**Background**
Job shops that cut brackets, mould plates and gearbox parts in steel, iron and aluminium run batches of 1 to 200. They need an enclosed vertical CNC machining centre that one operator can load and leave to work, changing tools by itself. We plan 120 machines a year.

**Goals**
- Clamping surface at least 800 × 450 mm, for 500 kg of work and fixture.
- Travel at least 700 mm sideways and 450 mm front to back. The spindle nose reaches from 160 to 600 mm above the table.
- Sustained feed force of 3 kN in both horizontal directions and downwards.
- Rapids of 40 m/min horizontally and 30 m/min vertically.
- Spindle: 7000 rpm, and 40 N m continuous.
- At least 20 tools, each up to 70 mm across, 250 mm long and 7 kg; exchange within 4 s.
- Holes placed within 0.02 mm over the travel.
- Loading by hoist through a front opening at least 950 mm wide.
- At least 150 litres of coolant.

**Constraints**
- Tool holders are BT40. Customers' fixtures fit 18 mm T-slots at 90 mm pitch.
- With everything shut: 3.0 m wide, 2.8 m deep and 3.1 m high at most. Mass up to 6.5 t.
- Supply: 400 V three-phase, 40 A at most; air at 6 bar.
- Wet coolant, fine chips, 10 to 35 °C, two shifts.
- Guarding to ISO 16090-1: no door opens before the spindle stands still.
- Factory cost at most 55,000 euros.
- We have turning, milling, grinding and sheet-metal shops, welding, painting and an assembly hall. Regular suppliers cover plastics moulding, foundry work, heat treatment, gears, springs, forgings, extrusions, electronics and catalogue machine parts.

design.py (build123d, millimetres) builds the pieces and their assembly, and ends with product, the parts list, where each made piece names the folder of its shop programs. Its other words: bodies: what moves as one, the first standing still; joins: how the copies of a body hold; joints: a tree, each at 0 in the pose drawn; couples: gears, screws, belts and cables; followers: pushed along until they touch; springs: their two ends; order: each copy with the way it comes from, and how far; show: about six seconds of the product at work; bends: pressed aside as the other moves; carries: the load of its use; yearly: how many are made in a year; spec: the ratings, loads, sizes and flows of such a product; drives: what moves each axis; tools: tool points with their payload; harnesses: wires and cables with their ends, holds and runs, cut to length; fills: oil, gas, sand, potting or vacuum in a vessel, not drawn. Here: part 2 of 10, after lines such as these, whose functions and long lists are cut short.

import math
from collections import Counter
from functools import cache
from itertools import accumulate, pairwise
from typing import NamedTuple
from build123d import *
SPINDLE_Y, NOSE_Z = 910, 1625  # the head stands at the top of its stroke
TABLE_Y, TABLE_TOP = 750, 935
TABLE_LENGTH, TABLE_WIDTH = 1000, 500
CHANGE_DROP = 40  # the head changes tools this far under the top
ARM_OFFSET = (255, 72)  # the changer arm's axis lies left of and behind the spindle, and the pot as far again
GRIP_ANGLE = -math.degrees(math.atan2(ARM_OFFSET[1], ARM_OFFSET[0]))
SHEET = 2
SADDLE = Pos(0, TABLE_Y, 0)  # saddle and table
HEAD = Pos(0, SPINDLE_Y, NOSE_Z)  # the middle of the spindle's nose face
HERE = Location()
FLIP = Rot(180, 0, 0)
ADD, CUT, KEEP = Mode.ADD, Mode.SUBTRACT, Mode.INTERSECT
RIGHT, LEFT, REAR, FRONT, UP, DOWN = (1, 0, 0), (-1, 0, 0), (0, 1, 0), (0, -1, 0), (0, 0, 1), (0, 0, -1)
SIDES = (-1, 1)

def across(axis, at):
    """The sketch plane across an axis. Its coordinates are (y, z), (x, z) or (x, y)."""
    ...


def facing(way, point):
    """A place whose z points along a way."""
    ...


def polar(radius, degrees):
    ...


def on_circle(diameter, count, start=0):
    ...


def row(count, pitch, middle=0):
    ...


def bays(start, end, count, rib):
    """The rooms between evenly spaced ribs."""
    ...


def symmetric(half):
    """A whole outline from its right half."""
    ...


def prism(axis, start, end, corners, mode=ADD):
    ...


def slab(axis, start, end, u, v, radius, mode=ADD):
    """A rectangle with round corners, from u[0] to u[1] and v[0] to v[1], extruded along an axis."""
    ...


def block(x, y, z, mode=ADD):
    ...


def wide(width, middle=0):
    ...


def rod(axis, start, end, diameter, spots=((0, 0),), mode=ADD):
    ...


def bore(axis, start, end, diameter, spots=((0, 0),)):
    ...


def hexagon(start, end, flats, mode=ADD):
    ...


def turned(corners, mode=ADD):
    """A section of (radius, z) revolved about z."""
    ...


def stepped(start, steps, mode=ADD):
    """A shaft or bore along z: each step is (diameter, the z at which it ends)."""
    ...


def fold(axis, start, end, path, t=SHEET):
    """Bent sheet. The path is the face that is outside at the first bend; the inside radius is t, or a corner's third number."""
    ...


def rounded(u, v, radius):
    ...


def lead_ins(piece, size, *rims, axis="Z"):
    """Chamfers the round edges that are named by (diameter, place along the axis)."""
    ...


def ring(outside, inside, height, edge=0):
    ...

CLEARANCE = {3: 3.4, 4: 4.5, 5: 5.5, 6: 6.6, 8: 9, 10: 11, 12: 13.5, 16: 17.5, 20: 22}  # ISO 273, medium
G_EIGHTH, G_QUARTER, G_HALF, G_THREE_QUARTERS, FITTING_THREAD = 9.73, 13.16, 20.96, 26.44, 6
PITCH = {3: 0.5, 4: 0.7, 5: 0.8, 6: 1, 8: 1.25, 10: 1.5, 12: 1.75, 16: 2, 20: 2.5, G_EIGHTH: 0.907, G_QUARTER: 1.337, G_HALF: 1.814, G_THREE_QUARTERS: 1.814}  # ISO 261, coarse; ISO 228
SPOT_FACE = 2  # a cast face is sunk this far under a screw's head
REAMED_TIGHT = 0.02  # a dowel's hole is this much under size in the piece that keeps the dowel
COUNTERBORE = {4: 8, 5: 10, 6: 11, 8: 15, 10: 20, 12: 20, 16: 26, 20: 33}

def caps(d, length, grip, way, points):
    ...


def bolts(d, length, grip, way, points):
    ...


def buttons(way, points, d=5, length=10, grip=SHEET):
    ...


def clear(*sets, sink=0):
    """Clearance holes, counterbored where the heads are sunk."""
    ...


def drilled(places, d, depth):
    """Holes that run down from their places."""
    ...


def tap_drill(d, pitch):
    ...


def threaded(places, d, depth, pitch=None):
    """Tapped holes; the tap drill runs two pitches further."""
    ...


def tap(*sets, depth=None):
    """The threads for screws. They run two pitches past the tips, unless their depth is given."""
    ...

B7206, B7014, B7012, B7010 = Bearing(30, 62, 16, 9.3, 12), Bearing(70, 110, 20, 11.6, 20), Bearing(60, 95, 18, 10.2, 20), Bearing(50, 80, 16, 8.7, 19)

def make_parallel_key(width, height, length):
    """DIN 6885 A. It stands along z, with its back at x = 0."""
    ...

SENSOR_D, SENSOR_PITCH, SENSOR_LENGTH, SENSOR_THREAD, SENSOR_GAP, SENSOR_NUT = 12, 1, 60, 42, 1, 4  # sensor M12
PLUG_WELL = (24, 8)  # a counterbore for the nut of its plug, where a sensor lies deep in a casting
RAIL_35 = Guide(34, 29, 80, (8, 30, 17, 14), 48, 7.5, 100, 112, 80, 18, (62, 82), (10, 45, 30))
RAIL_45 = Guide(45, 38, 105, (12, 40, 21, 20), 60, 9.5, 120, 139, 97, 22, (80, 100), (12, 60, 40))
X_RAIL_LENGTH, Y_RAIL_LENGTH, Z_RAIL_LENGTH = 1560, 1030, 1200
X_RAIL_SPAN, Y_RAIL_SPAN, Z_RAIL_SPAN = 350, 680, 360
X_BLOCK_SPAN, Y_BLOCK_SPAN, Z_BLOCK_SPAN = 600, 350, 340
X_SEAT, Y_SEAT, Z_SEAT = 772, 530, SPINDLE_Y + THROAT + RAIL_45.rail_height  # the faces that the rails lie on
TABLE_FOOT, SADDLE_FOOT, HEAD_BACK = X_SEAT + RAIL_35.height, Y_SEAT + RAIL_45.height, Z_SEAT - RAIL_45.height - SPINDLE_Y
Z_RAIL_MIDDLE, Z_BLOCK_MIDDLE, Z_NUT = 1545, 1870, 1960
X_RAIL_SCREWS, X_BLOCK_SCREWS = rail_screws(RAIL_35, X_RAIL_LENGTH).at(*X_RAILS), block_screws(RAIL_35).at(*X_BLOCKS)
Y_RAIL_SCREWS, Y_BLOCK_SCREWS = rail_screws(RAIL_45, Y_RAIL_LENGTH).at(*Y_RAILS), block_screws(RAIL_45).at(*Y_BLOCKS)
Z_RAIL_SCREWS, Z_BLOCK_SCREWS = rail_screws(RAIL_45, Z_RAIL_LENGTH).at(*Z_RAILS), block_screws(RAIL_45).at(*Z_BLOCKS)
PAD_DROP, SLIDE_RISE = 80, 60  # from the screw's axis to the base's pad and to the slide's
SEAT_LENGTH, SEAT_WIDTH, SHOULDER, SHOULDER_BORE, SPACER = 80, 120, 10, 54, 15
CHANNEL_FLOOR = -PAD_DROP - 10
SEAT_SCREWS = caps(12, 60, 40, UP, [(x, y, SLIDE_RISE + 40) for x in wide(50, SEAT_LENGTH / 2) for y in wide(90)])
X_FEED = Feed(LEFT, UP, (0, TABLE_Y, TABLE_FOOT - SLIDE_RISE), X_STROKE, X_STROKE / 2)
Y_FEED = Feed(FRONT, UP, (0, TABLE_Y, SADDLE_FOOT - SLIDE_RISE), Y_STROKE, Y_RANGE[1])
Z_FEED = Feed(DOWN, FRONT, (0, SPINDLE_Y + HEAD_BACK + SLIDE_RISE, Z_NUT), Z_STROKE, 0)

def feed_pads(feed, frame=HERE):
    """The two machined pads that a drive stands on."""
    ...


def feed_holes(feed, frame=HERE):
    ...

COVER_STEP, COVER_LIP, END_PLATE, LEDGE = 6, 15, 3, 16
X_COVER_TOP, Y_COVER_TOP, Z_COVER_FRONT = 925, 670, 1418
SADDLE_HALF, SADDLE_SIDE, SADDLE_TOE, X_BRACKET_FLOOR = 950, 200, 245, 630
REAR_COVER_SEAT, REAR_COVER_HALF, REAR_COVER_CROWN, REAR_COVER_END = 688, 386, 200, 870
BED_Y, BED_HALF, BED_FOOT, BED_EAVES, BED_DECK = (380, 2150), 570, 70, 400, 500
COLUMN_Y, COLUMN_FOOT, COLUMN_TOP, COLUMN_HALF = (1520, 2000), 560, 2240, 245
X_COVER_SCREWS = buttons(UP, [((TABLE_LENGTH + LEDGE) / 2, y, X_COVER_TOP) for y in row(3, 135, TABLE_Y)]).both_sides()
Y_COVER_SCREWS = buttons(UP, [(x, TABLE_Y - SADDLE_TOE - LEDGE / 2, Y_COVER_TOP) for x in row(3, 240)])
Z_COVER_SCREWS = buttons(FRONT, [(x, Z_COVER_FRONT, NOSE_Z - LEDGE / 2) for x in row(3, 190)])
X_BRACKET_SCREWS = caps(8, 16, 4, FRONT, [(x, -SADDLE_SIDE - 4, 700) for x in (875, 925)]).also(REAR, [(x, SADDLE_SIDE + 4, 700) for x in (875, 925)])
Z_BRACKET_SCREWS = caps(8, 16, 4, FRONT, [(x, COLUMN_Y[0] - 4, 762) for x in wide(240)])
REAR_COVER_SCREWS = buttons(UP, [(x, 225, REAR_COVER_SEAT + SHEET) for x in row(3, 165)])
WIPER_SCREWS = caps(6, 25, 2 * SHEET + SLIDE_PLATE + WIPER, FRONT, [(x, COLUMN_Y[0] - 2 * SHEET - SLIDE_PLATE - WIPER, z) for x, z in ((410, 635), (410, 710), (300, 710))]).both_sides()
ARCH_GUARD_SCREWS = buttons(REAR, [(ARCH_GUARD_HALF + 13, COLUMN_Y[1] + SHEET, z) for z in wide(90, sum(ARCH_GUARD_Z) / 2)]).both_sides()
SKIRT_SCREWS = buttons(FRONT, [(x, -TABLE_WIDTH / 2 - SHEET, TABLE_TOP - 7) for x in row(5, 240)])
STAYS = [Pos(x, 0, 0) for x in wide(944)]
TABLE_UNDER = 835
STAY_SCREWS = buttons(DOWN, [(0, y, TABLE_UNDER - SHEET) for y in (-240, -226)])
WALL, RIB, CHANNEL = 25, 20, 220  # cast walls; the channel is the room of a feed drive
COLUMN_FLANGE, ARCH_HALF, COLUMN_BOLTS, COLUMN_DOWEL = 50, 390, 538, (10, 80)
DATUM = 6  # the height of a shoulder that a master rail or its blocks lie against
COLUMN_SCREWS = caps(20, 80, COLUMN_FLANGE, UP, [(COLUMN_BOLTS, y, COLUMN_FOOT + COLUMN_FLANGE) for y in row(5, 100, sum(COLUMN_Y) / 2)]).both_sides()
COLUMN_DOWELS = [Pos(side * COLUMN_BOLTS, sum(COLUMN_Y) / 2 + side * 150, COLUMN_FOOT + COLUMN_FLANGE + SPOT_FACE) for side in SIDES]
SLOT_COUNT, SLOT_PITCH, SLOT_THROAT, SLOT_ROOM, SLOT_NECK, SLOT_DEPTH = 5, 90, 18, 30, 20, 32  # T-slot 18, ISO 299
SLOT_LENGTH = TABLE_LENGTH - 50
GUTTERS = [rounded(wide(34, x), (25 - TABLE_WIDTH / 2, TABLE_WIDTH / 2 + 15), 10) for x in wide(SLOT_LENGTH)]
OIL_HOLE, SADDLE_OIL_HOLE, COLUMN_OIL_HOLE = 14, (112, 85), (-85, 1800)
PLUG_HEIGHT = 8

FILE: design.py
@cache
def saddle_casting():
    belly, top = SADDLE_FOOT + 10, X_SEAT - 12
    channel_floor, datum = TABLE_FOOT - SLIDE_RISE + CHANNEL_FLOOR, -(Y_RAIL_SPAN + RAIL_45.width) / 2
    with BuildPart() as saddle:
        prism("Y", -SADDLE_SIDE, SADDLE_SIDE, symmetric([(480, belly, 100), (SADDLE_HALF, belly + 50, 8), (SADDLE_HALF, top, 8)]))
        for side in SIDES:
            block(wide(130, side * Y_RAIL_SPAN / 2), (-SADDLE_TOE, SADDLE_TOE), (SADDLE_FOOT, SADDLE_FOOT + Y_BLOCK_SCREWS.grip + SPOT_FACE))
            block(wide(X_RAIL_LENGTH + 20), wide(50, side * X_RAIL_SPAN / 2), (top, X_SEAT))
        block(wide(X_RAIL_LENGTH + 20), ((X_RAIL_SPAN + RAIL_35.rail_width) / 2, SADDLE_SIDE), (X_SEAT, X_SEAT + DATUM))
        block((datum - 14, datum), (-SADDLE_TOE, SADDLE_TOE), (SADDLE_FOOT - DATUM, belly + 10))
        block(wide(130), wide(SEAT_LENGTH + 10), (SADDLE_FOOT, belly))
        ledge = Y_COVER_TOP - SHEET
        prism("X", *wide(540), [(-SADDLE_SIDE, ledge - 50), (-SADDLE_SIDE, ledge), (-SADDLE_TOE - LEDGE, ledge), (-SADDLE_TOE - LEDGE, ledge - 15)])
        block(wide(2 * REAR_COVER_CROWN - 20), (SADDLE_SIDE, SADDLE_TOE), (REAR_COVER_SEAT - 20, REAR_COVER_SEAT))
        slab("X", -SADDLE_HALF, SADDLE_HALF, wide(CHANNEL), (channel_floor, X_SEAT + 20), 8, CUT)
        for x in bays(-760, -420, 2, RIB) + bays(-260, 260, 2, RIB) + bays(420, 760, 2, RIB):
            for side in SIDES:
                slab("Z", belly, top - WALL, x, wide(52, side * 155), 12, CUT)
        for side in SIDES:
            slab("Z", belly, channel_floor - 20, wide(170, side * 175), wide(CHANNEL), 12, CUT)
            slab("Y", -SADDLE_SIDE, SADDLE_SIDE, wide(56, side * Y_RAIL_SPAN / 2), (channel_floor + 10, top - WALL), 20, CUT)  # the channel drains here
        slab("X", X_RAIL_LENGTH / 2 + 2, SADDLE_HALF, (-180, 0), (top - 25, X_SEAT + 20), 8, CUT)  # room for the motor's plugs
        feed_pads(X_FEED, SADDLE)
    return saddle.part


def make_saddle():
    with BuildPart() as saddle:
        add(saddle_casting())
        feed_holes(X_FEED, SADDLE)
        bore("Z", SADDLE_FOOT, X_SEAT, OIL_HOLE, [SADDLE_OIL_HOLE])
        clear(Y_BLOCK_SCREWS.within(SADDLE), SEAT_SCREWS.at(Y_FEED.seat).within(SADDLE), sink=140)
        tap(X_RAIL_SCREWS.within(SADDLE), Y_COVER_SCREWS.within(SADDLE), X_BRACKET_SCREWS.both_sides(), REAR_COVER_SCREWS, OIL_CLIP_SCREWS.within(SADDLE))
    return saddle.part


SLOT_FLOOR = TABLE_TOP - SLOT_DEPTH
T_SLOT = symmetric([(SLOT_ROOM / 2, SLOT_FLOOR), (SLOT_ROOM / 2, TABLE_TOP - SLOT_NECK), (SLOT_THROAT / 2, TABLE_TOP - SLOT_NECK), (SLOT_THROAT / 2, TABLE_TOP - 1), (SLOT_THROAT / 2 + 2, TABLE_TOP + 1)])
T_SLOTS = [[(y + u, z) for u, z in T_SLOT] for y in row(SLOT_COUNT, SLOT_PITCH)]


@cache
def table_casting():
    datum = (X_RAIL_SPAN + RAIL_35.width) / 2
    with BuildPart() as table:
        block(wide(TABLE_LENGTH), wide(TABLE_WIDTH), (TABLE_UNDER, TABLE_TOP))
        block(wide(TABLE_LENGTH + 2 * LEDGE), wide(TABLE_WIDTH - 30), (SLOT_FLOOR - 10, X_COVER_TOP - SHEET))  # the covers' ledges
        for x in wide(X_BLOCK_SPAN):
            for y in wide(X_RAIL_SPAN):
                block(wide(100, x), wide(RAIL_35.width, y), (TABLE_FOOT, TABLE_UNDER))
            block(wide(100, x), (datum, datum + 14), (TABLE_FOOT - DATUM, TABLE_UNDER))
        block(wide(SEAT_LENGTH), wide(SEAT_WIDTH), (TABLE_FOOT, TABLE_UNDER))
        for x in ((-450, -360), (-240, -55), (55, 240), (360, 450)):  # cored from below
            for y in bays(WALL - TABLE_WIDTH / 2, TABLE_WIDTH / 2 - WALL, 3, RIB):
                slab("Z", TABLE_UNDER, SLOT_FLOOR - 22, x, y, 15, CUT)
        for x, y, length in [*[(x, 0, 220) for x in wide(X_BLOCK_SPAN)], *[(0, y, 140) for y in wide(310)]]:
            slab("Z", TABLE_UNDER, SLOT_FLOOR - 22, wide(70, x), wide(length, y), 15, CUT)
    return table.part


def make_table():
    with BuildPart() as table:
        add(table_casting())
        for slot in T_SLOTS:
            prism("X", *wide(SLOT_LENGTH), slot, CUT)
        for gutter in GUTTERS:
            prism("Z", SLOT_FLOOR, TABLE_TOP, gutter, CUT)
        clear(X_BLOCK_SCREWS.within(SADDLE), SEAT_SCREWS.at(X_FEED.seat).within(SADDLE), sink=100)
        tap(X_COVER_SCREWS.within(SADDLE), SKIRT_SCREWS, STAY_SCREWS.at(*STAYS))
    return table.part


@cache
def make_table_plug():
    with BuildPart() as plug:
        rod("Z", 0, PLUG_HEIGHT, COUNTERBORE[12] + 0.04)
        chamfer(plug.edges().sort_by(Axis.Z)[0], 1)
    return plug.part


@cache
def column_casting():  # an inverted Y
    flange, knee, waist, leg = COLUMN_FOOT + COLUMN_FLANGE + SPOT_FACE, 700, 1450, 500
    channel_floor = SPINDLE_Y + HEAD_BACK + SLIDE_RISE - CHANNEL_FLOOR
    arch = [(ARCH_HALF, COLUMN_FOOT), (ARCH_HALF, 665, 10), (120, 735, 60)]
    ways = (Z_RAIL_MIDDLE - Z_RAIL_LENGTH / 2 - 10, COLUMN_TOP)
    floors = bays(760, COLUMN_TOP - WALL, 5, RIB)
    with BuildPart(mode=Mode.PRIVATE) as core:
        prism("Y", COLUMN_Y[0] + WALL, COLUMN_Y[1] - WALL, symmetric([(120, 757), (leg - WALL, 665, 12), (leg - WALL, knee - 4), (COLUMN_HALF - WALL, waist - 4), (COLUMN_HALF - WALL, COLUMN_TOP - WALL, 12)]))
        block(wide(CHANNEL + 2 * WALL), (COLUMN_Y[0], channel_floor + WALL), (1200, COLUMN_TOP), CUT)
        block((-COLUMN_HALF, 35 - COLUMN_HALF), (COLUMN_Y[0], 1820), (1660, 2120), CUT)  # a thick wall behind the changer
        for _, z in floors[:-1]:
            block(wide(2 * leg), COLUMN_Y, (z, z + RIB), CUT)
        slab("Z", floors[0][0] + 20, COLUMN_TOP, wide(240), (1680, 1900), 50)
    with BuildPart() as column:
        prism("Y", *COLUMN_Y, symmetric(arch[::-1] + [(BED_HALF, COLUMN_FOOT), (BED_HALF, flange), (leg, flange, 12), (leg, knee, 60), (COLUMN_HALF, waist, 200), (COLUMN_HALF, COLUMN_TOP, 15)]))
        for x in wide(Z_RAIL_SPAN):
            block(wide(58, x), (Z_SEAT, COLUMN_Y[0]), ways)
        block(((RAIL_45.rail_width - Z_RAIL_SPAN) / 2, 38 - Z_RAIL_SPAN / 2), (Z_SEAT - DATUM, COLUMN_Y[0]), ways)
        block((-COLUMN_HALF - JACK_LEDGE[0], -COLUMN_HALF), [MAGAZINE.position.Y + y for y in FOOT_Y], (JACK_SEAT - JACK_LEDGE[1], JACK_SEAT))  # for the changer's jack screws
        slab("Z", 1220, COLUMN_TOP, wide(CHANNEL), (Z_SEAT, channel_floor), 8, CUT)
        add(core.part, mode=CUT)
        bore("Y", COLUMN_Y[1] - WALL, COLUMN_Y[1], 190, [(0, sum(z) / 2) for z in floors])  # core holes
        bore("X", -COLUMN_HALF, COLUMN_HALF, 70, [(1880, 2130)])  # for the lifting bar
        feed_pads(Z_FEED)
    return column.part


def make_column():
    with BuildPart() as column:
        add(column_casting())
        feed_holes(Z_FEED)
        bore("Y", Z_SEAT, sum(COLUMN_Y) / 2, OIL_HOLE, [COLUMN_OIL_HOLE])
        clear(COLUMN_SCREWS, sink=SPOT_FACE)
        drilled(COLUMN_DOWELS, *COLUMN_DOWEL)
        drilled([MAGAZINE * place for place in CHANGER_DOWELS], CHANGER_DOWEL[0] - REAMED_TIGHT, CHANGER_DOWEL[1] + 4)
        tap(JACK_SCREWS.at(MAGAZINE), depth=JACK_LEDGE[1])
        tap(Z_RAIL_SCREWS, OIL_CLIP_SCREWS, Z_BRACKET_SCREWS, CHANGER_SCREWS.at(MAGAZINE), WALL_COLUMN_SCREWS, WIPER_SCREWS, ARCH_GUARD_SCREWS)
        tap(OILER_SCREWS.at(OILER), AIR_UNIT_SCREWS.at(AIR_UNIT), VALVE_SCREWS.at(VALVE_BLOCK), THIN_CLAMP_SCREWS, THICK_CLAMP_SCREWS, LOOP_CLAMP_SCREWS, HOSE_CLAMP_SCREWS, COLUMN_EARTH_SCREWS)
    return column.part


# ---------------------------------------------------------------- spindle; heights from the nose face
TAPER_GAUGE, TAPER_LENGTH, KEY_WIDTH, SHAFT_NOSE = 44.45, 65.4, 15.9, 88.9  # BT40 spindle, 7:24
NOSE_D, FLANGE_D, CARTRIDGE_D = 158, 200, 150
CAP_TOP, FLANGE_UNDER, HEAD_UNDER, CARTRIDGE_TOP = 22, 113, 140, 435
FRONT_SET, SET_GAP, REAR_SET = 28, 40, 385
SPACERS_AT = FRONT_SET + 2 * B7014.width
FRONT_NUT = SPACERS_AT + SET_GAP + 2 * B7014.width
FRONT_BEARINGS = [Pos(0, 0, FRONT_SET + k * B7014.width) * FLIP for k in (1, 2)] + [Pos(0, 0, FRONT_NUT - k * B7014.width) for k in (2, 1)]
REAR_BEARINGS = [Pos(0, 0, REAR_SET + B7012.width) * turn for turn in (FLIP, HERE)]
SLEEVE_AT = REAR_SET + 2 * B7012.width
PULLEY_AT, PULLEY_WIDTH, SHAFT_TOP = 455, 60, 538
RING_AT, RING_D, RING_HEIGHT = PULLEY_AT + PULLEY_WIDTH, 118, 6  # the orientation ring
RELIEF, FRONT_THREAD, REAR_THREAD = 5, (FRONT_NUT + 4, FRONT_NUT + 22), (RING_AT + RING_HEIGHT + 2, SHAFT_TOP)
SMALL_END = TAPER_GAUGE - TAPER_LENGTH * 7 / 24
GRIPPER_BORE, GRIPPER_RECESS, DRAWBAR_D, SPRING_BORE, GRIPPER_THREAD = 25, (72, 88), 20, 41, (14, 1.5, 132)
DRAWBAR_TIP = GRIPPER_THREAD[2] + 1
SPINDLE_FIT, FRONT_BORE, REAR_BORE = 0.002, B7014.outside + 0.004, B7012.outside + 0.012  # seats for P4 rings; the rear pair floats
NOSE_NIP = 0.03  # the nose cap's spigot is ground to the measured set, until its flange stands off by this much
PURGE_R, PURGE_D, PURGE_IN, PURGE_OUT, O_RINGS = 67, 5, 172, 12.5, (152, 190)  # sealing air runs down the housing's rear wall to the nose cap
BELT_PITCH, BELT_WIDTH, PULLEY_TEETH, BELT_CENTRES = 8, 50, 40, 280  # 8M, 880 long
PULLEY_D = BELT_PITCH * PULLEY_TEETH / math.pi - 1.37
GRIPPER_TOP, SPRING_SEAT, SPRING_PAIRS, SPRING_PAIR = 150, 170, 60, 4.9
SPRING_TOP = SPRING_SEAT + SPRING_PAIRS * SPRING_PAIR
DRAWBAR_TOP, RELEASE_GAP, RELEASE_STROKE = 555, 4, 10
HEAD_TOP, HEAD_HALF, HEAD_FRONT, DECK, BELT_WELL = 545, 115, -130, 20, 170
PURGE_PORT, PURGE_PLUG = facing(RIGHT, (HEAD_HALF, 0, PURGE_IN)), facing(REAR, (0, NOSE_D / 2, PURGE_OUT))
SPINDLE_SENSOR = facing(LEFT, (RING_D / 2 + SENSOR_GAP, 0, RING_AT + RING_HEIGHT / 2))
SPINDLE_SENSOR_SEAT = facing(LEFT, (BELT_WELL / 2, 0, SPINDLE_SENSOR.position.Z))
MOTOR_PLATE, TENSION_BAR = (280, 250), Pos(0, 125, HEAD_TOP)
MOTOR_SHAFT, MOTOR_SQUARE, MOTOR_SPIGOT = 38, 204, 180
SPINDLE_MOTOR, RELEASE = Pos(0, BELT_CENTRES, HEAD_TOP + DECK), Pos(0, 0, HEAD_TOP + DECK)
PULLEY_KEY = (10, 8, 45)
SPINDLE_KEY = Pos(B7012.bore / 2 - 5, 0, PULLEY_AT + PULLEY_WIDTH / 2)
MOTOR_KEY = Pos(MOTOR_SHAFT / 2 - 5, BELT_CENTRES, PULLEY_AT + PULLEY_WIDTH / 2)
DRIVE_KEYS = [Rot(0, 0, a) * Pos(33.7, 0, 0) for a in wide(180, GRIP_ANGLE)]  # across the arm, in line with its keys, as the spindle stops for a change

DRIVE_KEY_SCREWS = caps(6, 20, 9, DOWN, [(0, 0, -1)])
NOSE_CAP_SCREWS = caps(6, 25, 12, DOWN, [(*p, CAP_TOP - 12) for p in on_circle(134, 6)])
REAR_CAP_SCREWS = caps(6, 20, 10, UP, [(*p, CARTRIDGE_TOP + 10) for p in on_circle(128, 4, 45)])
CARTRIDGE_SCREWS = caps(8, 35, 18, DOWN, [(*p, HEAD_UNDER - 18) for p in on_circle(178, 8, 22.5)])
MOTOR_PLATE_SCREWS = caps(12, 40, DECK, UP, [(x, y, HEAD_TOP + DECK) for x in wide(246) for y in wide(200, BELT_CENTRES)])
SPINDLE_MOTOR_SCREWS = caps(12, 40, 18, UP, [(*p, 18) for p in on_circle(215, 4, 45)])
BRIDGE_SCREWS = caps(12, 40, DECK, UP, [(x, y, HEAD_TOP + DECK) for x in wide(200) for y in wide(110)])
RELEASE_SCREWS = caps(10, 30, 15, UP, [(*p, 15) for p in on_circle(140, 4, 45)])
TENSION_BAR_SCREWS = caps(8, 35, DECK, UP, [(x, 0, DECK) for x in wide(200)])
TENSION_SCREWS = bolts(8, 50, 0, FRONT, [(0, BELT_CENTRES - MOTOR_PLATE[1] / 2 - 50, HEAD_TOP + DECK / 2)])  # its tip pushes the motor plate back


CARTRIDGE_LANDS, CARTRIDGE_FIT, HOUSING_BORE = ((HEAD_UNDER, 200), (380, CARTRIDGE_TOP)), CARTRIDGE_D - 0.02, 90


def make_spindle_housing():
    waist = CARTRIDGE_D - 4
    with BuildPart() as housing:
        stepped(CAP_TOP, [(NOSE_D, FLANGE_UNDER), (FLANGE_D, HEAD_UNDER), (CARTRIDGE_FIT, CARTRIDGE_LANDS[0][1]), (waist, CARTRIDGE_LANDS[1][0]), (CARTRIDGE_FIT, CARTRIDGE_TOP)])
        stepped(CAP_TOP, [(FRONT_BORE, FRONT_NUT), (100, FRONT_THREAD[1] + 5), (HOUSING_BORE, REAR_SET - 5), (REAR_BORE, CARTRIDGE_TOP)], CUT)
        lead_ins(housing, 2, (CARTRIDGE_FIT, CARTRIDGE_TOP))
        lead_ins(housing, 1, (FLANGE_D, FLANGE_UNDER), (FRONT_BORE, CAP_TOP), (REAR_BORE, CARTRIDGE_TOP))
        for z, width, floor in [*[(z, 4, CARTRIDGE_D - 5) for z in O_RINGS], (PURGE_IN, 10, CARTRIDGE_D - 6)]:
            add(Pos(0, 0, z - width / 2) * ring(CARTRIDGE_D, floor, width), mode=CUT)
        bore("Z", CAP_TOP, PURGE_IN + PURGE_D, PURGE_D, [(0, PURGE_R)])
        bore("Y", PURGE_R - 1, CARTRIDGE_D / 2, 3, [(0, PURGE_IN)])
        clear(CARTRIDGE_SCREWS, sink=10)
        tap(NOSE_CAP_SCREWS, REAR_CAP_SCREWS)
    return housing.part


@cache
def make_cartridge_o_ring():
    with BuildPart() as seal:
        Torus(CARTRIDGE_D / 2 - 1, 1.5)
    return seal.part


def make_push_in_fitting(port, hose, flats):
    with BuildPart() as fitting:
        stepped(-FITTING_THREAD, [(port, 0), (hose + 6, hose + 10)])
        hexagon(0, 7, flats)
        bore("Z", -FITTING_THREAD, hose + 10, 0.6 * hose)
    return fitting.part


def make_nose_cap():
    gap, spigot, flange = SHAFT_NOSE / 2 + 0.3, B7014.outside / 2 - 0.03, CAP_TOP - NOSE_NIP
    with BuildPart() as cap:
        turned([(gap, 3), (NOSE_D / 2 - 3, 3), (NOSE_D / 2, 6), (NOSE_D / 2, flange), (spigot, flange), (spigot, FRONT_SET), (50, FRONT_SET), (50, FRONT_SET - 3), (gap, FRONT_SET - 3)])
        for z, width in ((6, 2), (PURGE_OUT, 6), (20, 3)):  # a labyrinth, with the sealing air in its middle groove
            bore("Z", *wide(width, z), 96)
        bore("Y", 0, NOSE_D / 2, PURGE_D, [(0, PURGE_OUT)])
        threaded([PURGE_PLUG], 6, 9)
        bore("Z", PURGE_OUT, CAP_TOP, 4, [(0, PURGE_R)])
        clear(NOSE_CAP_SCREWS, sink=8)
    return cap.part


def make_spindle_rear_cap():
    top = REAR_CAP_SCREWS.grip
    with BuildPart() as cap:
        stepped(-4, [(B7012.outside - 0.1, 0), (146, top)])
        bore("Z", -4, top, 70.6)
        lead_ins(cap, 1, (B7012.outside - 0.1, -4), (146, top))
        bore("Z", 1, 5, 76)  # a grease groove in the gap seal
        clear(REAR_CAP_SCREWS.within(Pos(0, 0, CARTRIDGE_TOP)))
    return cap.part


SHAFT_SEATS = ((B7014.bore + SPINDLE_FIT, FRONT_SET, FRONT_THREAD[0] - RELIEF), (B7012.bore + SPINDLE_FIT, REAR_SET, SLEEVE_AT), (B7012.bore - 0.01, SLEEVE_AT, REAR_THREAD[0] - RELIEF))


def make_spindle_shaft():
    front, rear, pulley_seat = [(d, end) for d, _, end in SHAFT_SEATS]
    with BuildPart() as shaft:
        stepped(0, [(SHAFT_NOSE, FRONT_SET), front, (67, FRONT_THREAD[0]), (B7014.bore, FRONT_THREAD[1]), (66, REAR_SET), rear, pulley_seat, (57, REAR_THREAD[0]), (B7012.bore, SHAFT_TOP)])
        turned([(0, 0), (TAPER_GAUGE / 2, 0), (SMALL_END / 2, TAPER_LENGTH), (0, TAPER_LENGTH)], CUT)
        stepped(TAPER_LENGTH, [(SMALL_END, GRIPPER_RECESS[0]), (32, GRIPPER_RECESS[1]), (GRIPPER_BORE, GRIPPER_TOP), (DRAWBAR_D + 0.1, SPRING_SEAT), (SPRING_BORE, SHAFT_TOP)], CUT)
        lead_ins(shaft, 1.5, (B7014.bore, FRONT_THREAD[1]), (B7012.bore, SHAFT_TOP))
        lead_ins(shaft, 1, (SHAFT_NOSE, 0), (SPRING_BORE, SHAFT_TOP))
        with Locations(*DRIVE_KEYS):
            block((-16, 14), wide(KEY_WIDTH), (0, 8), CUT)
        add(SPINDLE_KEY * make_parallel_key(*PULLEY_KEY), mode=CUT)
        tap(DRIVE_KEY_SCREWS.at(*DRIVE_KEYS))
    return shaft.part


@cache
def make_drive_key():
    with BuildPart() as key:
        Box(20, KEY_WIDTH, 16)
        chamfer(key.edges().filter_by(Axis.X).group_by(Axis.Z)[0], 1)
        clear(DRIVE_KEY_SCREWS, sink=8)
    return key.part


def make_inner_spacer():
    return ring(82, B7014.bore + 0.1, SET_GAP, 0.5)


def make_outer_spacer():
    return ring(B7014.outside - 0.1, 97, SET_GAP, 0.5)


def make_pulley_sleeve():
    return ring(70, B7012.bore + 0.1, PULLEY_AT - SLEEVE_AT, 0.5)


BELT_GROOVE, BELT_GROOVES, HUB_KEYWAY = 5.6, on_circle(PULLEY_D - 1.2, PULLEY_TEETH), {10: 3.3, 8: 3.3, 6: 2.8}  # 8M grooves, 3.4 deep; DIN 6885 depths


def pulley_blank(shaft):
    with BuildPart() as blank:
        add(ring(PULLEY_D, shaft, PULLEY_WIDTH))
        lead_ins(blank, 1, (shaft, 0), (shaft, PULLEY_WIDTH))
    return blank.part


def pulley(shaft):
    with BuildPart() as wheel:
        add(pulley_blank(shaft))
        bore("Z", 0, PULLEY_WIDTH, BELT_GROOVE, BELT_GROOVES)
        block((0, shaft / 2 + HUB_KEYWAY[PULLEY_KEY[0]]), wide(PULLEY_KEY[0]), (0, PULLEY_WIDTH), CUT)
    return wheel.part


RING_NOTCH = rounded((RING_D / 2 - 8, RING_D / 2 + 12), wide(16), 4)


def make_orientation_ring():  # the sensor finds its notch, and its rim keeps the belt down
    with BuildPart() as disc:
        add(ring(RING_D, B7012.bore + 0.1, RING_HEIGHT, 0.5))
        prism("Z", 0, RING_HEIGHT, RING_NOTCH, CUT)
        bore("Z", 0, RING_HEIGHT, 10, [polar(49, a) for a in (155, 205)])  # these balance the notch
    return disc.part


def make_spindle_pulley():
    return pulley(B7012.bore)


def make_motor_pulley():
    return pulley(MOTOR_SHAFT)


PULLEY_WASHER_SCREWS = caps(12, 40, 10, DOWN, [(0, 0, 0)])
PULLEY_WASHER = Pos(0, BELT_CENTRES, PULLEY_AT - PULLEY_WASHER_SCREWS.grip)


def make_pulley_washer():  # it holds the pulley on and keeps the belt up
    return ring(108, CLEARANCE[12], PULLEY_WASHER_SCREWS.grip, 0.5)


def make_spindle_belt():
    teeth_at = PULLEY_D / 2 - 0.5
    wrap = [polar(teeth_at, 360 * k / PULLEY_TEETH) for k in range(1, PULLEY_TEETH // 2)]
    runs = [(side * teeth_at, y) for side in SIDES for y in range(0, BELT_CENTRES + 1, BELT_PITCH)]
    with BuildPart() as belt:
        with BuildSketch():
            with Locations((0, BELT_CENTRES / 2)):
                SlotCenterToCenter(BELT_CENTRES, PULLEY_D + 5, rotation=90)
                SlotCenterToCenter(BELT_CENTRES, PULLEY_D + 0.04, rotation=90, mode=CUT)
            with Locations(*runs, *[(x, -y) for x, y in wrap], *[(x, BELT_CENTRES + y) for x, y in wrap]):
                Circle(2.6)
        extrude(amount=BELT_WIDTH)
    return belt.part


# Four loose petals hang on the gripper's collar and take a BT40 pull stud, 45 degrees. The shaft's bore holds them shut;
# in its recess a garter spring round their heads rocks them open.
PETAL_TIP, PETAL_TOP, PETAL_GAP, PETAL_SWING, GRIPPER_COLLAR, GRIPPER_NECK = 88, 123, 2, 6, (16, 110, 116), 11
GRIPPER_LAND, GARTER_SEAT, GARTER_GROOVE, GARTER_COIL = GRIPPER_BORE - 0.2, 20.4, (118.8, 121.8), 2
PETALS = [Rot(0, 0, 90 * k) for k in range(4)]
PETAL_PIVOTS = [place * Rot(0, 0, 45) * Pos(5.2, 0, GRIPPER_COLLAR[2]) for place in PETALS]


def make_gripper():  # the face of its collar knocks the holder out
    (collar, start, end), (d, pitch, nut) = GRIPPER_COLLAR, GRIPPER_THREAD
    with BuildPart() as gripper:
        stepped(start, [(collar, end), (GRIPPER_NECK, PETAL_TOP + 1), (GRIPPER_LAND, GRIPPER_TOP)])
        lead_ins(gripper, 0.5, (collar, start), (GRIPPER_LAND, GRIPPER_TOP))
        threaded([Pos(0, 0, GRIPPER_TOP)], d, GRIPPER_TOP - nut, pitch)
        bore("Z", start, GRIPPER_TOP, AIR_BORE)
    return gripper.part


def petal_ring():
    (collar, _, seat), tip, land, hook = GRIPPER_COLLAR, PETAL_TIP, GRIPPER_LAND / 2, GRIPPER_NECK / 2 + 0.9
    room = collar / 2 + 0.2
    with BuildPart() as petals:
        turned([(6.5, tip), (land - 1, tip), (land, tip + 1), (land, tip + 6), (land - 2.1, tip + 8.5), (land - 2.1, seat - 1.5), (land, seat + 1), (land, PETAL_TOP),
                (hook, PETAL_TOP), (hook, seat), (room, seat), (room, tip + room - 1.5), (5.5, tip + 4), (5.5, tip + 1)])
        turned([(GARTER_SEAT / 2, GARTER_GROOVE[0]), (land, GARTER_GROOVE[0]), (land, GARTER_GROOVE[1]), (GARTER_SEAT / 2, GARTER_GROOVE[1])], CUT)
    return petals.part


@cache
def make_gripper_petal():
    with BuildPart() as petal:
        add(petal_ring())
        block((PETAL_GAP / 2, GRIPPER_BORE), (PETAL_GAP / 2, GRIPPER_BORE), (PETAL_TIP, PETAL_TOP), KEEP)
    return petal.part


def make_garter_spring():
    with BuildPart() as spring:
        with Locations((0, 0, GARTER_GROOVE[1] - GARTER_COIL / 2 - 0.1)):
            Torus((GARTER_SEAT + GARTER_COIL) / 2, GARTER_COIL / 2)
    return spring.part


# The lower nut is drawn down on to the bar's shoulder, which sets the springs' length, and the upper one is jammed against it.
AIR_BORE, DRAWBAR_THREAD, DRAWBAR_NUT = 5, (16, 1.5, SPRING_TOP + 3), 24


def make_drawbar():
    d, (upper, _, relief) = GRIPPER_THREAD[0], DRAWBAR_THREAD
    with BuildPart() as bar:
        stepped(DRAWBAR_TIP, [(d, GRIPPER_TOP - 3), (d - 2, GRIPPER_TOP), (DRAWBAR_D, SPRING_TOP), (upper - 2, relief), (upper, DRAWBAR_TOP)])
        lead_ins(bar, 1, (d, DRAWBAR_TIP), (upper, DRAWBAR_TOP))
        bore("Z", DRAWBAR_TIP, DRAWBAR_TOP, AIR_BORE)  # air to the taper
    return bar.part


@cache
def make_drawbar_nut():  # M16 x 1.5
    outside = SPRING_BORE - 0.3
    with BuildPart() as nut:
        add(ring(outside, DRAWBAR_THREAD[0], DRAWBAR_NUT))
        lead_ins(nut, 0.5, (outside, 0), (outside, DRAWBAR_NUT))
        bore("Z", DRAWBAR_NUT - 8, DRAWBAR_NUT, 5, on_circle(30, 2))  # for the pin spanner
    return nut.part


def make_spring_stack():
    """Nested pairs of discs, turned about from pair to pair."""
    levels, cone = [k * SPRING_PAIR for k in range(SPRING_PAIRS + 1)], 0.4
    outer = [p for z in levels[1:-1:2] for p in ((20, z - cone), (12, z), (20, z + cone))]
    inner = [p for z in levels[-3:0:-2] for p in ((10.2, z + cone), (18, z), (10.2, z - cone))]
    with BuildPart() as stack:
        turned([(10.2, 0), (20, 0), *outer, (20, levels[-1]), (10.2, levels[-1]), *inner])
    return stack.part


def make_spindle_motor_case():
    side = MOTOR_SQUARE / 2
    with BuildPart() as case:
        slab("Z", 0, 18, wide(MOTOR_SQUARE), wide(MOTOR_SQUARE), 14)
        prism("Z", 18, 380, symmetric([(34, -side), (side, -34), (side, 34), (34, side)]))
        rod("Z", 380, 470, 190)  # fan
        bore("Z", 464, 470, 160)
        slab("X", side, side + 60, wide(120), (240, 370), 8)  # terminal box
        rod("Z", -5, 0, MOTOR_SPIGOT - 0.04)
        bore("Z", -5, 200, 45.1)
        clear(SPINDLE_MOTOR_SCREWS)
    return case.part


def make_spindle_motor_shaft():
    tip = PULLEY_AT - HEAD_TOP - DECK
    with BuildPart() as shaft:
        stepped(tip, [(MOTOR_SHAFT, tip + PULLEY_WIDTH), (45, 199.9)])
        add(SPINDLE_MOTOR.inverse() * MOTOR_KEY * make_parallel_key(*PULLEY_KEY), mode=CUT)
        tap(PULLEY_WASHER_SCREWS.at(PULLEY_WASHER).within(SPINDLE_MOTOR))
    return shaft.part


def make_motor_plate():
    with BuildPart() as plate:
        with BuildSketch():
            RectangleRounded(*MOTOR_PLATE, 10)
            Circle(MOTOR_SPIGOT / 2, mode=CUT)
            with Locations(*[(p.position.X, p.position.Y - BELT_CENTRES) for p in MOTOR_PLATE_SCREWS.places]):  # slots to tension the belt
                SlotCenterToCenter(12, 14, rotation=90, mode=CUT)
        extrude(amount=-DECK)
        lead_ins(plate, 1, (MOTOR_SPIGOT, 0))
        tap(SPINDLE_MOTOR_SCREWS, depth=DECK)
    return plate.part


def make_tension_bar():
    with BuildPart() as bar:
        block(wide(2 * HEAD_HALF), wide(DECK), (0, DECK))
        clear(TENSION_BAR_SCREWS)
        bore("Y", *wide(DECK), TENSION_SCREWS.d, [(0, DECK / 2)])
    return bar.part


def make_release_bridge():
    with BuildPart() as bridge:
        slab("Z", -DECK, 0, wide(2 * HEAD_HALF), wide(150), 10)
        bore("Z", -DECK, 0, 50)
        clear(BRIDGE_SCREWS.within(RELEASE))
        tap(RELEASE_SCREWS, depth=DECK)
    return bridge.part


RELEASE_PISTON, RELEASE_SWITCHES, BLAST_PORT = (34, 50), (66, 0, 48), (63, 0, 8)


def make_release_cylinder():
    with BuildPart() as case:
        slab("Z", 0, 15, wide(126), wide(126), 10)
        stepped(15, [(80, 95), (118, 115), (108, 250), (118, 270)])  # oil stage, then air stage
        rod("X", 30, 90, 16, [(0, 80)])
        rod("Z", 72, 170, 44, [(88, 0)])  # oil cup
        slab("X", 30, RELEASE_SWITCHES[0], wide(44), (32, 68), 3)  # the switches for clamped and released
        bore("X", 0, BLAST_PORT[0], 4, [BLAST_PORT[1:]])  # air for the taper passes when the piston is down
        stepped(0, [(30.1, RELEASE_PISTON[0] - RELEASE_GAP - RELEASE_STROKE), (60.1, RELEASE_PISTON[1])], CUT)
        clear(RELEASE_SCREWS)
    return case.part


def make_release_piston():
    with BuildPart() as piston:
        stepped(DRAWBAR_TOP + RELEASE_GAP - HEAD_TOP - DECK, [(30, RELEASE_PISTON[0]), (60, RELEASE_PISTON[1])])
        cross_hole = BLAST_PORT[2] + RELEASE_GAP + RELEASE_STROKE
        bore("Z", -DECK, cross_hole + 4, AIR_BORE)
        bore("X", 0, 20, 4, [(0, cross_hole)])
    return piston.part


# ---------------------------------------------------------------- head and its cover
HOOD_X, HOOD_Y, HOOD_Z, HOOD_SEAM = (-145, 307), (-145, 400), (HEAD_UNDER - SHEET, 1190), 643
HOOD_INSIDE = (HOOD_X[0] + SHEET, HOOD_X[1] - SHEET)
HOOD_EDGE = 22  # from an edge of the cover to its screws
RELEASE_BUTTON = facing(FRONT, (267, HOOD_Y[0], 210))
MANIFOLD, MANIFOLD_HEIGHT = Pos(205, -20, HOOD_Z[0]), 40
MANIFOLD_SIZE = (35, 160)
GALLERY = facing(REAR, (0, MANIFOLD_SIZE[1] / 2, -MANIFOLD_HEIGHT / 2))
NOZZLES = [Pos(0, y, -MANIFOLD_HEIGHT) for y in row(3, 42)]


def hood_screws(way, x, heights):
    uprights = [(x, y, z) for y in (HOOD_Y[0] + HOOD_EDGE, HOOD_Y[1] - HOOD_EDGE) for z in heights]
    return buttons(way, uprights + [(x, y, HOOD_Z[0] + HOOD_EDGE) for y in (-70, 150, 370)], length=8)


HOOD_LEFT_SCREWS = hood_screws(LEFT, HOOD_X[0], (HOOD_SEAM, HOOD_Z[1] - HOOD_EDGE))
HOOD_RIGHT_SCREWS = hood_screws(RIGHT, HOOD_X[1], (HOOD_SEAM - HOOD_EDGE, HOOD_SEAM + 190, HOOD_Z[1] - HOOD_EDGE))
HOOD_FLOOR_SCREWS = buttons(DOWN, [(x, y, HOOD_Z[0]) for x in wide(206) for y in (-85, 150, 370)], 6, 12)
# A bracket inside the cover's front and a foot that is folded from its back stand on the top of the head
HOOD_BRACKET, HOOD_FOOT = 3, (HOOD_Y[1] + 24, HOOD_Y[1] + 60)
HOOD_FRONT_SCREWS, HOOD_BACK_SCREWS = (caps(8, 16, t, UP, [(x, y, HEAD_TOP + t) for x in wide(span)]) for t, span, y in ((HOOD_BRACKET, 130, HEAD_FRONT + 10), (SHEET, 200, HOOD_FOOT[0] + 16)))
MANIFOLD_SCREWS = buttons(UP, [(side * 12, side * 62, SHEET) for side in SIDES])

@cache
def head_casting():
    wall, well, datum = 20, CARTRIDGE_TOP - 5, (RAIL_45.width - Z_RAIL_SPAN) / 2
    plate, back = HEAD_BACK - Z_BLOCK_SCREWS.grip, HEAD_BACK - 6
    with BuildPart() as head:
        prism("Z", HEAD_UNDER, HEAD_TOP, symmetric([(HEAD_HALF, HEAD_FRONT, 40), (HEAD_HALF, plate)]))
        slab("Y", plate - SPOT_FACE, back, wide(Z_RAIL_SPAN + 130), (0, HEAD_TOP), 10)
        for z in wide(Z_BLOCK_SPAN, Z_BLOCK_MIDDLE - NOSE_Z):  # pads for the blocks and the nut seat
            for x in wide(Z_RAIL_SPAN):
                block(wide(RAIL_45.width, x), (back, HEAD_BACK), wide(120, z))
            block((datum, datum + 14), (back, HEAD_BACK + DATUM), wide(120, z))
        block(wide(SEAT_WIDTH), (back, HEAD_BACK), wide(SEAT_LENGTH, Z_NUT - NOSE_Z))
        slab("Z", HEAD_TOP - 32, HEAD_TOP, wide(MOTOR_PLATE[0]), wide(MOTOR_PLATE[1], BELT_CENTRES), 10)  # the motor's deck
        block(wide(420), (Z_COVER_FRONT + SHEET - SPINDLE_Y, HEAD_BACK - 2), (-LEDGE, 0))  # the way cover's ledge
        for x in wide(2 * HEAD_HALF - wall):
            prism("X", *wide(wall, x), [(plate, 20), (plate, HEAD_UNDER), (HOOD_Y[1] + 5, HEAD_UNDER)])
        slab("Z", well, HEAD_TOP, wide(BELT_WELL), (HEAD_FRONT + wall, plate), 30, CUT)
        for y in bays(110, plate, 2, RIB):
            slab("Y", *y, wide(2 * (HEAD_HALF - wall)), (HEAD_UNDER + wall, well - wall), 12, CUT)
            slab("X", -HEAD_HALF, HEAD_HALF, wide(110, sum(y) / 2), (210, 370), 50, CUT)  # core holes, which take the slings
        slab("Z", CARTRIDGE_LANDS[0][1], CARTRIDGE_LANDS[1][0], wide(2 * (HEAD_HALF - wall)), (HEAD_FRONT + wall, 90), 20, CUT)  # air passes round the cartridge
        slab("X", -HEAD_HALF, HEAD_HALF, wide(80, -10), (225, 355), 35, CUT)
        bore("Z", HEAD_UNDER, well, CARTRIDGE_D)
    return head.part


def make_head():
    with BuildPart() as head:
        add(head_casting())
        lead_ins(head, 2, (CARTRIDGE_D, HEAD_UNDER))
        clear(Z_BLOCK_SCREWS.within(HEAD), sink=SPOT_FACE)
        clear(SEAT_SCREWS.at(Z_FEED.seat).within(HEAD))
        tap(CARTRIDGE_SCREWS, MOTOR_PLATE_SCREWS, BRIDGE_SCREWS, TENSION_BAR_SCREWS.at(TENSION_BAR), Z_COVER_SCREWS.within(HEAD), LOOP_CLAMP_SCREWS.within(HEAD))
        tap(HOOD_FLOOR_SCREWS, HOOD_FRONT_SCREWS, HOOD_BACK_SCREWS)
        threaded([PURGE_PORT], G_EIGHTH, 10)  # G1/8 port
        drilled([PURGE_PORT], tap_drill(G_EIGHTH, PITCH[G_EIGHTH]), HEAD_HALF / 2)
        drilled([SPINDLE_SENSOR_SEAT], SENSOR_D, SENSOR_THREAD)
        drilled([facing(RIGHT, (HEAD_HALF, 0, SPINDLE_SENSOR.position.Z))], *PLUG_WELL)
    return head.part


def make_head_cover_floor():
    with BuildPart() as floor:
        fold("Y", HOOD_Y[0] + 42, HOOD_Y[1], [(HOOD_INSIDE[0], HOOD_Z[0] + 36), (HOOD_INSIDE[0], HOOD_Z[0]), (HOOD_INSIDE[1], HOOD_Z[0]), (HOOD_INSIDE[1], HOOD_Z[0] + 36)])
        block((HOOD_INSIDE[0] + 2 * SHEET, HOOD_INSIDE[1] - 2 * SHEET), (HOOD_Y[0] + SHEET, 0), (HOOD_Z[0], HEAD_UNDER))
        bore("Z", HOOD_Z[0], HEAD_UNDER, FLANGE_D + 2)
        bore("Z", HOOD_Z[0], HEAD_UNDER, 36, [(MANIFOLD.position.X, MANIFOLD.position.Y)])
        clear(HOOD_FLOOR_SCREWS, MANIFOLD_SCREWS.at(MANIFOLD))
        tap(HOOD_LEFT_SCREWS, HOOD_RIGHT_SCREWS)
    return floor.part


def make_head_cover_front():
    with BuildPart() as front:
        fold("X", HOOD_INSIDE[0] + 2 * SHEET, HOOD_INSIDE[1] - 2 * SHEET, [(HOOD_Y[0], HOOD_Z[0]), (HOOD_Y[0], HOOD_Z[1]), (HOOD_Y[1], HOOD_Z[1])])
        fold("Z", HOOD_Z[0], HOOD_Z[1] - 2 * SHEET, [(HOOD_INSIDE[0], HOOD_Y[0] + 40), (HOOD_INSIDE[0], HOOD_Y[0]), (HOOD_INSIDE[1], HOOD_Y[0]), (HOOD_INSIDE[1], HOOD_Y[0] + 40)])
        fold("Y", HOOD_Y[0] + 42, HOOD_Y[1] - 42, [(HOOD_INSIDE[0], HOOD_Z[1] - 20), (HOOD_INSIDE[0], HOOD_Z[1]), (HOOD_INSIDE[1], HOOD_Z[1]), (HOOD_INSIDE[1], HOOD_Z[1] - 20)])
        device_holes(RELEASE_BUTTON)
        tap(HOOD_LEFT_SCREWS, HOOD_RIGHT_SCREWS)
    return front.part


def make_head_cover_back():
    (web, toe), inside, step = HOOD_FOOT, HOOD_Y[1] - SHEET, HOOD_SEAM - 55
    with BuildPart() as back:
        fold("Z", HOOD_SEAM - 45, HOOD_Z[1] - SHEET, [(HOOD_INSIDE[0], HOOD_Y[1] - 40), (HOOD_INSIDE[0], HOOD_Y[1]), (HOOD_INSIDE[1], HOOD_Y[1]), (HOOD_INSIDE[1], HOOD_Y[1] - 40)])
        fold("X", *wide(2 * HEAD_HALF + 30), [(inside, HOOD_SEAM), (inside, step), (web, step), (web, HEAD_TOP), (toe, HEAD_TOP)])
        clear(HOOD_BACK_SCREWS)
        with BuildSketch(across("Y", HOOD_Y[1])):  # air for the motor's fan
            with Locations((sum(HOOD_X) / 2, 1060)), GridLocations(130, 20, 3, 8):
                SlotOverall(110, 8)
        extrude(amount=SHEET, mode=CUT)
        tap(HOOD_LEFT_SCREWS, HOOD_RIGHT_SCREWS)
    return back.part


def make_head_cover_front_bracket():
    (left, right), front = HOOD_INSIDE, HOOD_Y[0] + SHEET
    with BuildPart() as bracket:
        slab("Z", HEAD_TOP, HEAD_TOP + HOOD_BRACKET, (left + SHEET, right - SHEET), (front, front + 38), 3)
        clear(HOOD_FRONT_SCREWS)
    return bracket.part


def head_cover_side(x, z, screws):
    with BuildPart() as side:
        slab("X", x, x + SHEET, (HOOD_Y[0] + 2 * SHEET, HOOD_Y[1]), z, 2)
        clear(screws)
    return side.part


def make_head_cover_left():
    return head_cover_side(HOOD_X[0], HOOD_Z, HOOD_LEFT_SCREWS)


def make_head_cover_upper_right():
    return head_cover_side(HOOD_INSIDE[1], (HOOD_SEAM + 1, HOOD_Z[1]), HOOD_RIGHT_SCREWS)


def make_head_cover_lower_right():
    return head_cover_side(HOOD_INSIDE[1], (HOOD_Z[0], HOOD_SEAM - 1), HOOD_RIGHT_SCREWS)


PORT_DEPTH, MANIFOLD_PORTS = 12.5, (([nozzle * FLIP for nozzle in NOZZLES], G_QUARTER, 18), ([HERE], G_HALF, 18), ([GALLERY], G_QUARTER, 130))  # G1/4 and G1/2 ports


def make_coolant_manifold():
    with BuildPart() as manifold:
        slab("Z", -MANIFOLD_HEIGHT, 0, *map(wide, MANIFOLD_SIZE), 4)
        for places, d, depth in MANIFOLD_PORTS:
            drilled(places, d, PORT_DEPTH)
            drilled(places, tap_drill(d, PITCH[d]), depth)
        tap(MANIFOLD_SCREWS)
    return manifold.part


@cache
def make_nozzle_cock():
    with BuildPart() as cock:
        stepped(-32, [(16, -26), (20, -6), (G_QUARTER, 9)])
        hexagon(-6, 0, 19)
        block((-20, -9), wide(5), (-26, -6))
        bore("Z", -32, 9, 7)
    return cock.part


@cache
def make_nozzle_hose():
    """Ball-jointed links, bent aside to the right."""
    link, places = 14, [Pos(0, 0, -32)]
    for bend in (24, 20, 14, 8, 4, 4):
        places.append(places[-1] * Pos(0, 0, -link) * Rot(0, -bend, 0))
    with BuildPart(mode=Mode.PRIVATE) as bead:
        turned([(0, 0), (6, 0), (8.5, -4), (8.5, -9), (5, -link + 2), (5, -link - 3), (0, -link - 3)])
    with BuildPart(mode=Mode.PRIVATE) as tip:
        turned([(0, 0), (6, 0), (8.5, -4), (4, -30), (0, -30)])
    with BuildPart() as hose:
        for place in places[:-1]:
            add(place * bead.part)
        add(places[-1] * tip.part)
        with BuildLine() as passage:
            FilletPolyline((0, 0, -30), *[place.position for place in places[1:]], (places[-1] * Pos(0, 0, -32)).position, radius=15)
        with BuildSketch(across("Z", -30)):
            Circle(3)
        sweep(path=passage.line, mode=CUT)
    return hose.part


# ---------------------------------------------------------------- tool changer
# Its origin is on the disc's axis, above the pot that is tipped down.
MAGAZINE_Z = 1905
ARM_REACH = math.hypot(*ARM_OFFSET)
MAGAZINE = Pos(-2 * ARM_OFFSET[0], SPINDLE_Y + 2 * ARM_OFFSET[1], MAGAZINE_Z)
ARM_AXIS = (ARM_OFFSET[0], -ARM_OFFSET[1])
GAUGE_LINE = NOSE_Z - CHANGE_DROP - MAGAZINE_Z
DRUM_R, DRUM_X, DRUM_CUT = 355, (-158, 320), -305
POTS, POT_CIRCLE, POT_OFFSET = 24, 307, 50  # the offset runs from a pot's axis to its pivot
PIVOT_CIRCLE = POT_CIRCLE - POT_OFFSET
POT_MOUTH, POT_LENGTH, POT_WALL, TAIL_D, LUG_WIDTH, POT_PIN = GAUGE_LINE + PIVOT_CIRCLE, 102, 3.5, 14, 20, 8
# The retainer cuts its own thread into the pot, 13 turns 0.65 deep, and is tightened against the pot's floor.
POT_SOCKET, RETAINER_D, RETAINER_CORE, RETAINER_PITCH = facing(RIGHT, (POT_MOUTH, 0, -POT_OFFSET)), 24, 22.5, 1.5
RETAINER_SPAN = (78, 98)
POT_TAIL, POT_STROKE, FORK_PLAY, POT_SWING = (60, -64), 125, 1.5, 91
STATIONS = [Rot(360 * k / POTS, 0, 0) for k in range(POTS)]
POT_PLACES = [station * Pos(-POT_OFFSET, 0, -PIVOT_CIRCLE) for station in STATIONS]
DISC_X, DISC_R, HUB_X, HUB_D, HUB_FLANGE, AXLE_COLLAR = (-54, -39), PIVOT_CIRCLE + 12, (-70, -8), 110, 10, 6
DISC_WINDOW, DISC_WINDOWS = 90, on_circle(310, 6, 30)
AXLE_THREAD = (HUB_X[0] - 16, HUB_X[0] - 3)
PLATE_X, PLATE_R, FORK_WIDTH = (18, 38), 335, 76
BEAM_X, BEAM_Y, BEAM_HEIGHT, BEAM_WALL = (PLATE_X[0], 190), (240, 746), 280, 14  # the frame's arm to the column
DISC_BEARINGS = [facing(LEFT, (HUB_X[0] + B7010.width, 0, 0)), facing(RIGHT, (HUB_X[1] - B7010.width, 0, 0))]
INDEX_MODULE, INDEX_TEETH, DISC_TEETH, INDEX_AT, DISC_GEAR_X = 2.5, 18, 6 * POTS, 210, (DISC_X[1], DISC_X[1] + 20)
INDEX_AXIS = polar(INDEX_MODULE * (INDEX_TEETH + DISC_TEETH) / 2, INDEX_AT)
INDEX_MOTOR, INDEX_SHAFT = Plane((PLATE_X[1], *INDEX_AXIS), x_dir=FRONT, z_dir=LEFT).location, PLATE_X[1] - DISC_GEAR_X[0] - 2
POT_CYLINDER = facing(DOWN, (74, 0, -115))
DISC_MARK, MARK_D = (-163, 0), 14  # a hole in the disc gear tells the sensor that pot 1 is down
DISC_SENSOR, DISC_SENSOR_SEAT = (facing(LEFT, (x, *DISC_MARK)) for x in (DISC_GEAR_X[1] + SENSOR_GAP, HUB_X[1] + AXLE_COLLAR))

BOX_X, BOX_Y, BOX_Z, BOX_WALL, BOX_NOSE = (198, 306), (-200, 281), (-192, 172), 12, -295  # the cam box
CAM_AXIS, CAM_R, CAM_X, GROOVE_DEPTH, ROLLER, CAM_PLAY = (113, -25), 153, (238, 284), 14, 19, 0.3
GROOVE_PLAY = 0.2  # of the rack's roller, whose load reverses
CAM_MOTOR = Plane((BOX_X[0], *CAM_AXIS), x_dir=REAR, z_dir=RIGHT).location
GEAR_SHAFT, GEAR_SPIGOT, INDEX_KEY_SIZE = 18, (60, 3), (6, 6, 28)  # worm box 040
CAM_SHAFT, CAM_SPIGOT, CAM_KEY_SIZE, CAM_RPM = 25, (70, 3), (8, 7, 50), 24  # worm box 050
CAM_KEY, INDEX_KEY = Pos(CAM_SHAFT / 2 - 4, 0, 61), Pos(GEAR_SHAFT / 2 - 3.5, 0, 56)
ARM_SWING, ARM_DROP = 75, 115
# Cam angle, arm's turn, arm's drop. The arm rests on the tools for 20 degrees before it pulls them, and again when it has seated them.
CAM_TIMING = [(0, 0, 0), (64, ARM_SWING, 0), (84, ARM_SWING, 0), (144, ARM_SWING, ARM_DROP), (244, ARM_SWING + 180, ARM_DROP), (304, ARM_SWING + 180, 0), (324, ARM_SWING + 180, 0), (360, 180, 0)]
CAM_TURN, CAM_OVERRUN = CAM_TIMING[-1][0], 46  # the next change runs the cam back; past each end the groove runs on idle
GRIPPED, SEATED = ((CAM_TIMING[k][0] + CAM_TIMING[k + 1][0]) / 2 for k in (1, 5))
# Three notches in the rim, outside the groove, stop the motor: parked, gripped and seated. Each begins one braking distance early.
# On the tools, the cam waits for the drawbar's switch.
MARK_R, MARK_AT, MARK_LEAD, MARK_DEPTH = CAM_R - MARK_D / 2, 135, 15, 4
CAM_MARKS = [wide(2 * MARK_LEAD, MARK_AT - stop) for stop in (0, GRIPPED, SEATED)]
CAM_SENSOR, CAM_SENSOR_SEAT = (Pos(0, *CAM_AXIS) * facing(RIGHT, (x, *polar(MARK_R, MARK_AT))) for x in (CAM_X[0] - SENSOR_GAP, BOX_X[0] + BOX_WALL))
FILLER, DRAIN, SIGHT_GLASS = facing(UP, (*ARM_AXIS, BOX_Z[1])), facing(DOWN, (ARM_AXIS[0], 60, BOX_Z[0])), facing(FRONT, (ARM_AXIS[0], BOX_Y[0], -105))
MODULE, PINION_TEETH, GEAR_WIDTH, RACK_HOME = 2, 20, 24, 40
PINION_R = MODULE * PINION_TEETH / 2
RACK_X, RACK_Z = (215, ARM_AXIS[0] - PINION_R + MODULE), wide(GEAR_WIDTH, CAM_AXIS[1])
RACK_ROLLER = facing(RIGHT, (RACK_X[1], CAM_AXIS[0] - RACK_HOME, CAM_AXIS[1]))
RACK_SPRING, RACK_SPRING_LENGTH = facing(REAR, (RACK_X[0] + 8, BOX_Y[0] + BOX_WALL, CAM_AXIS[1])), 210
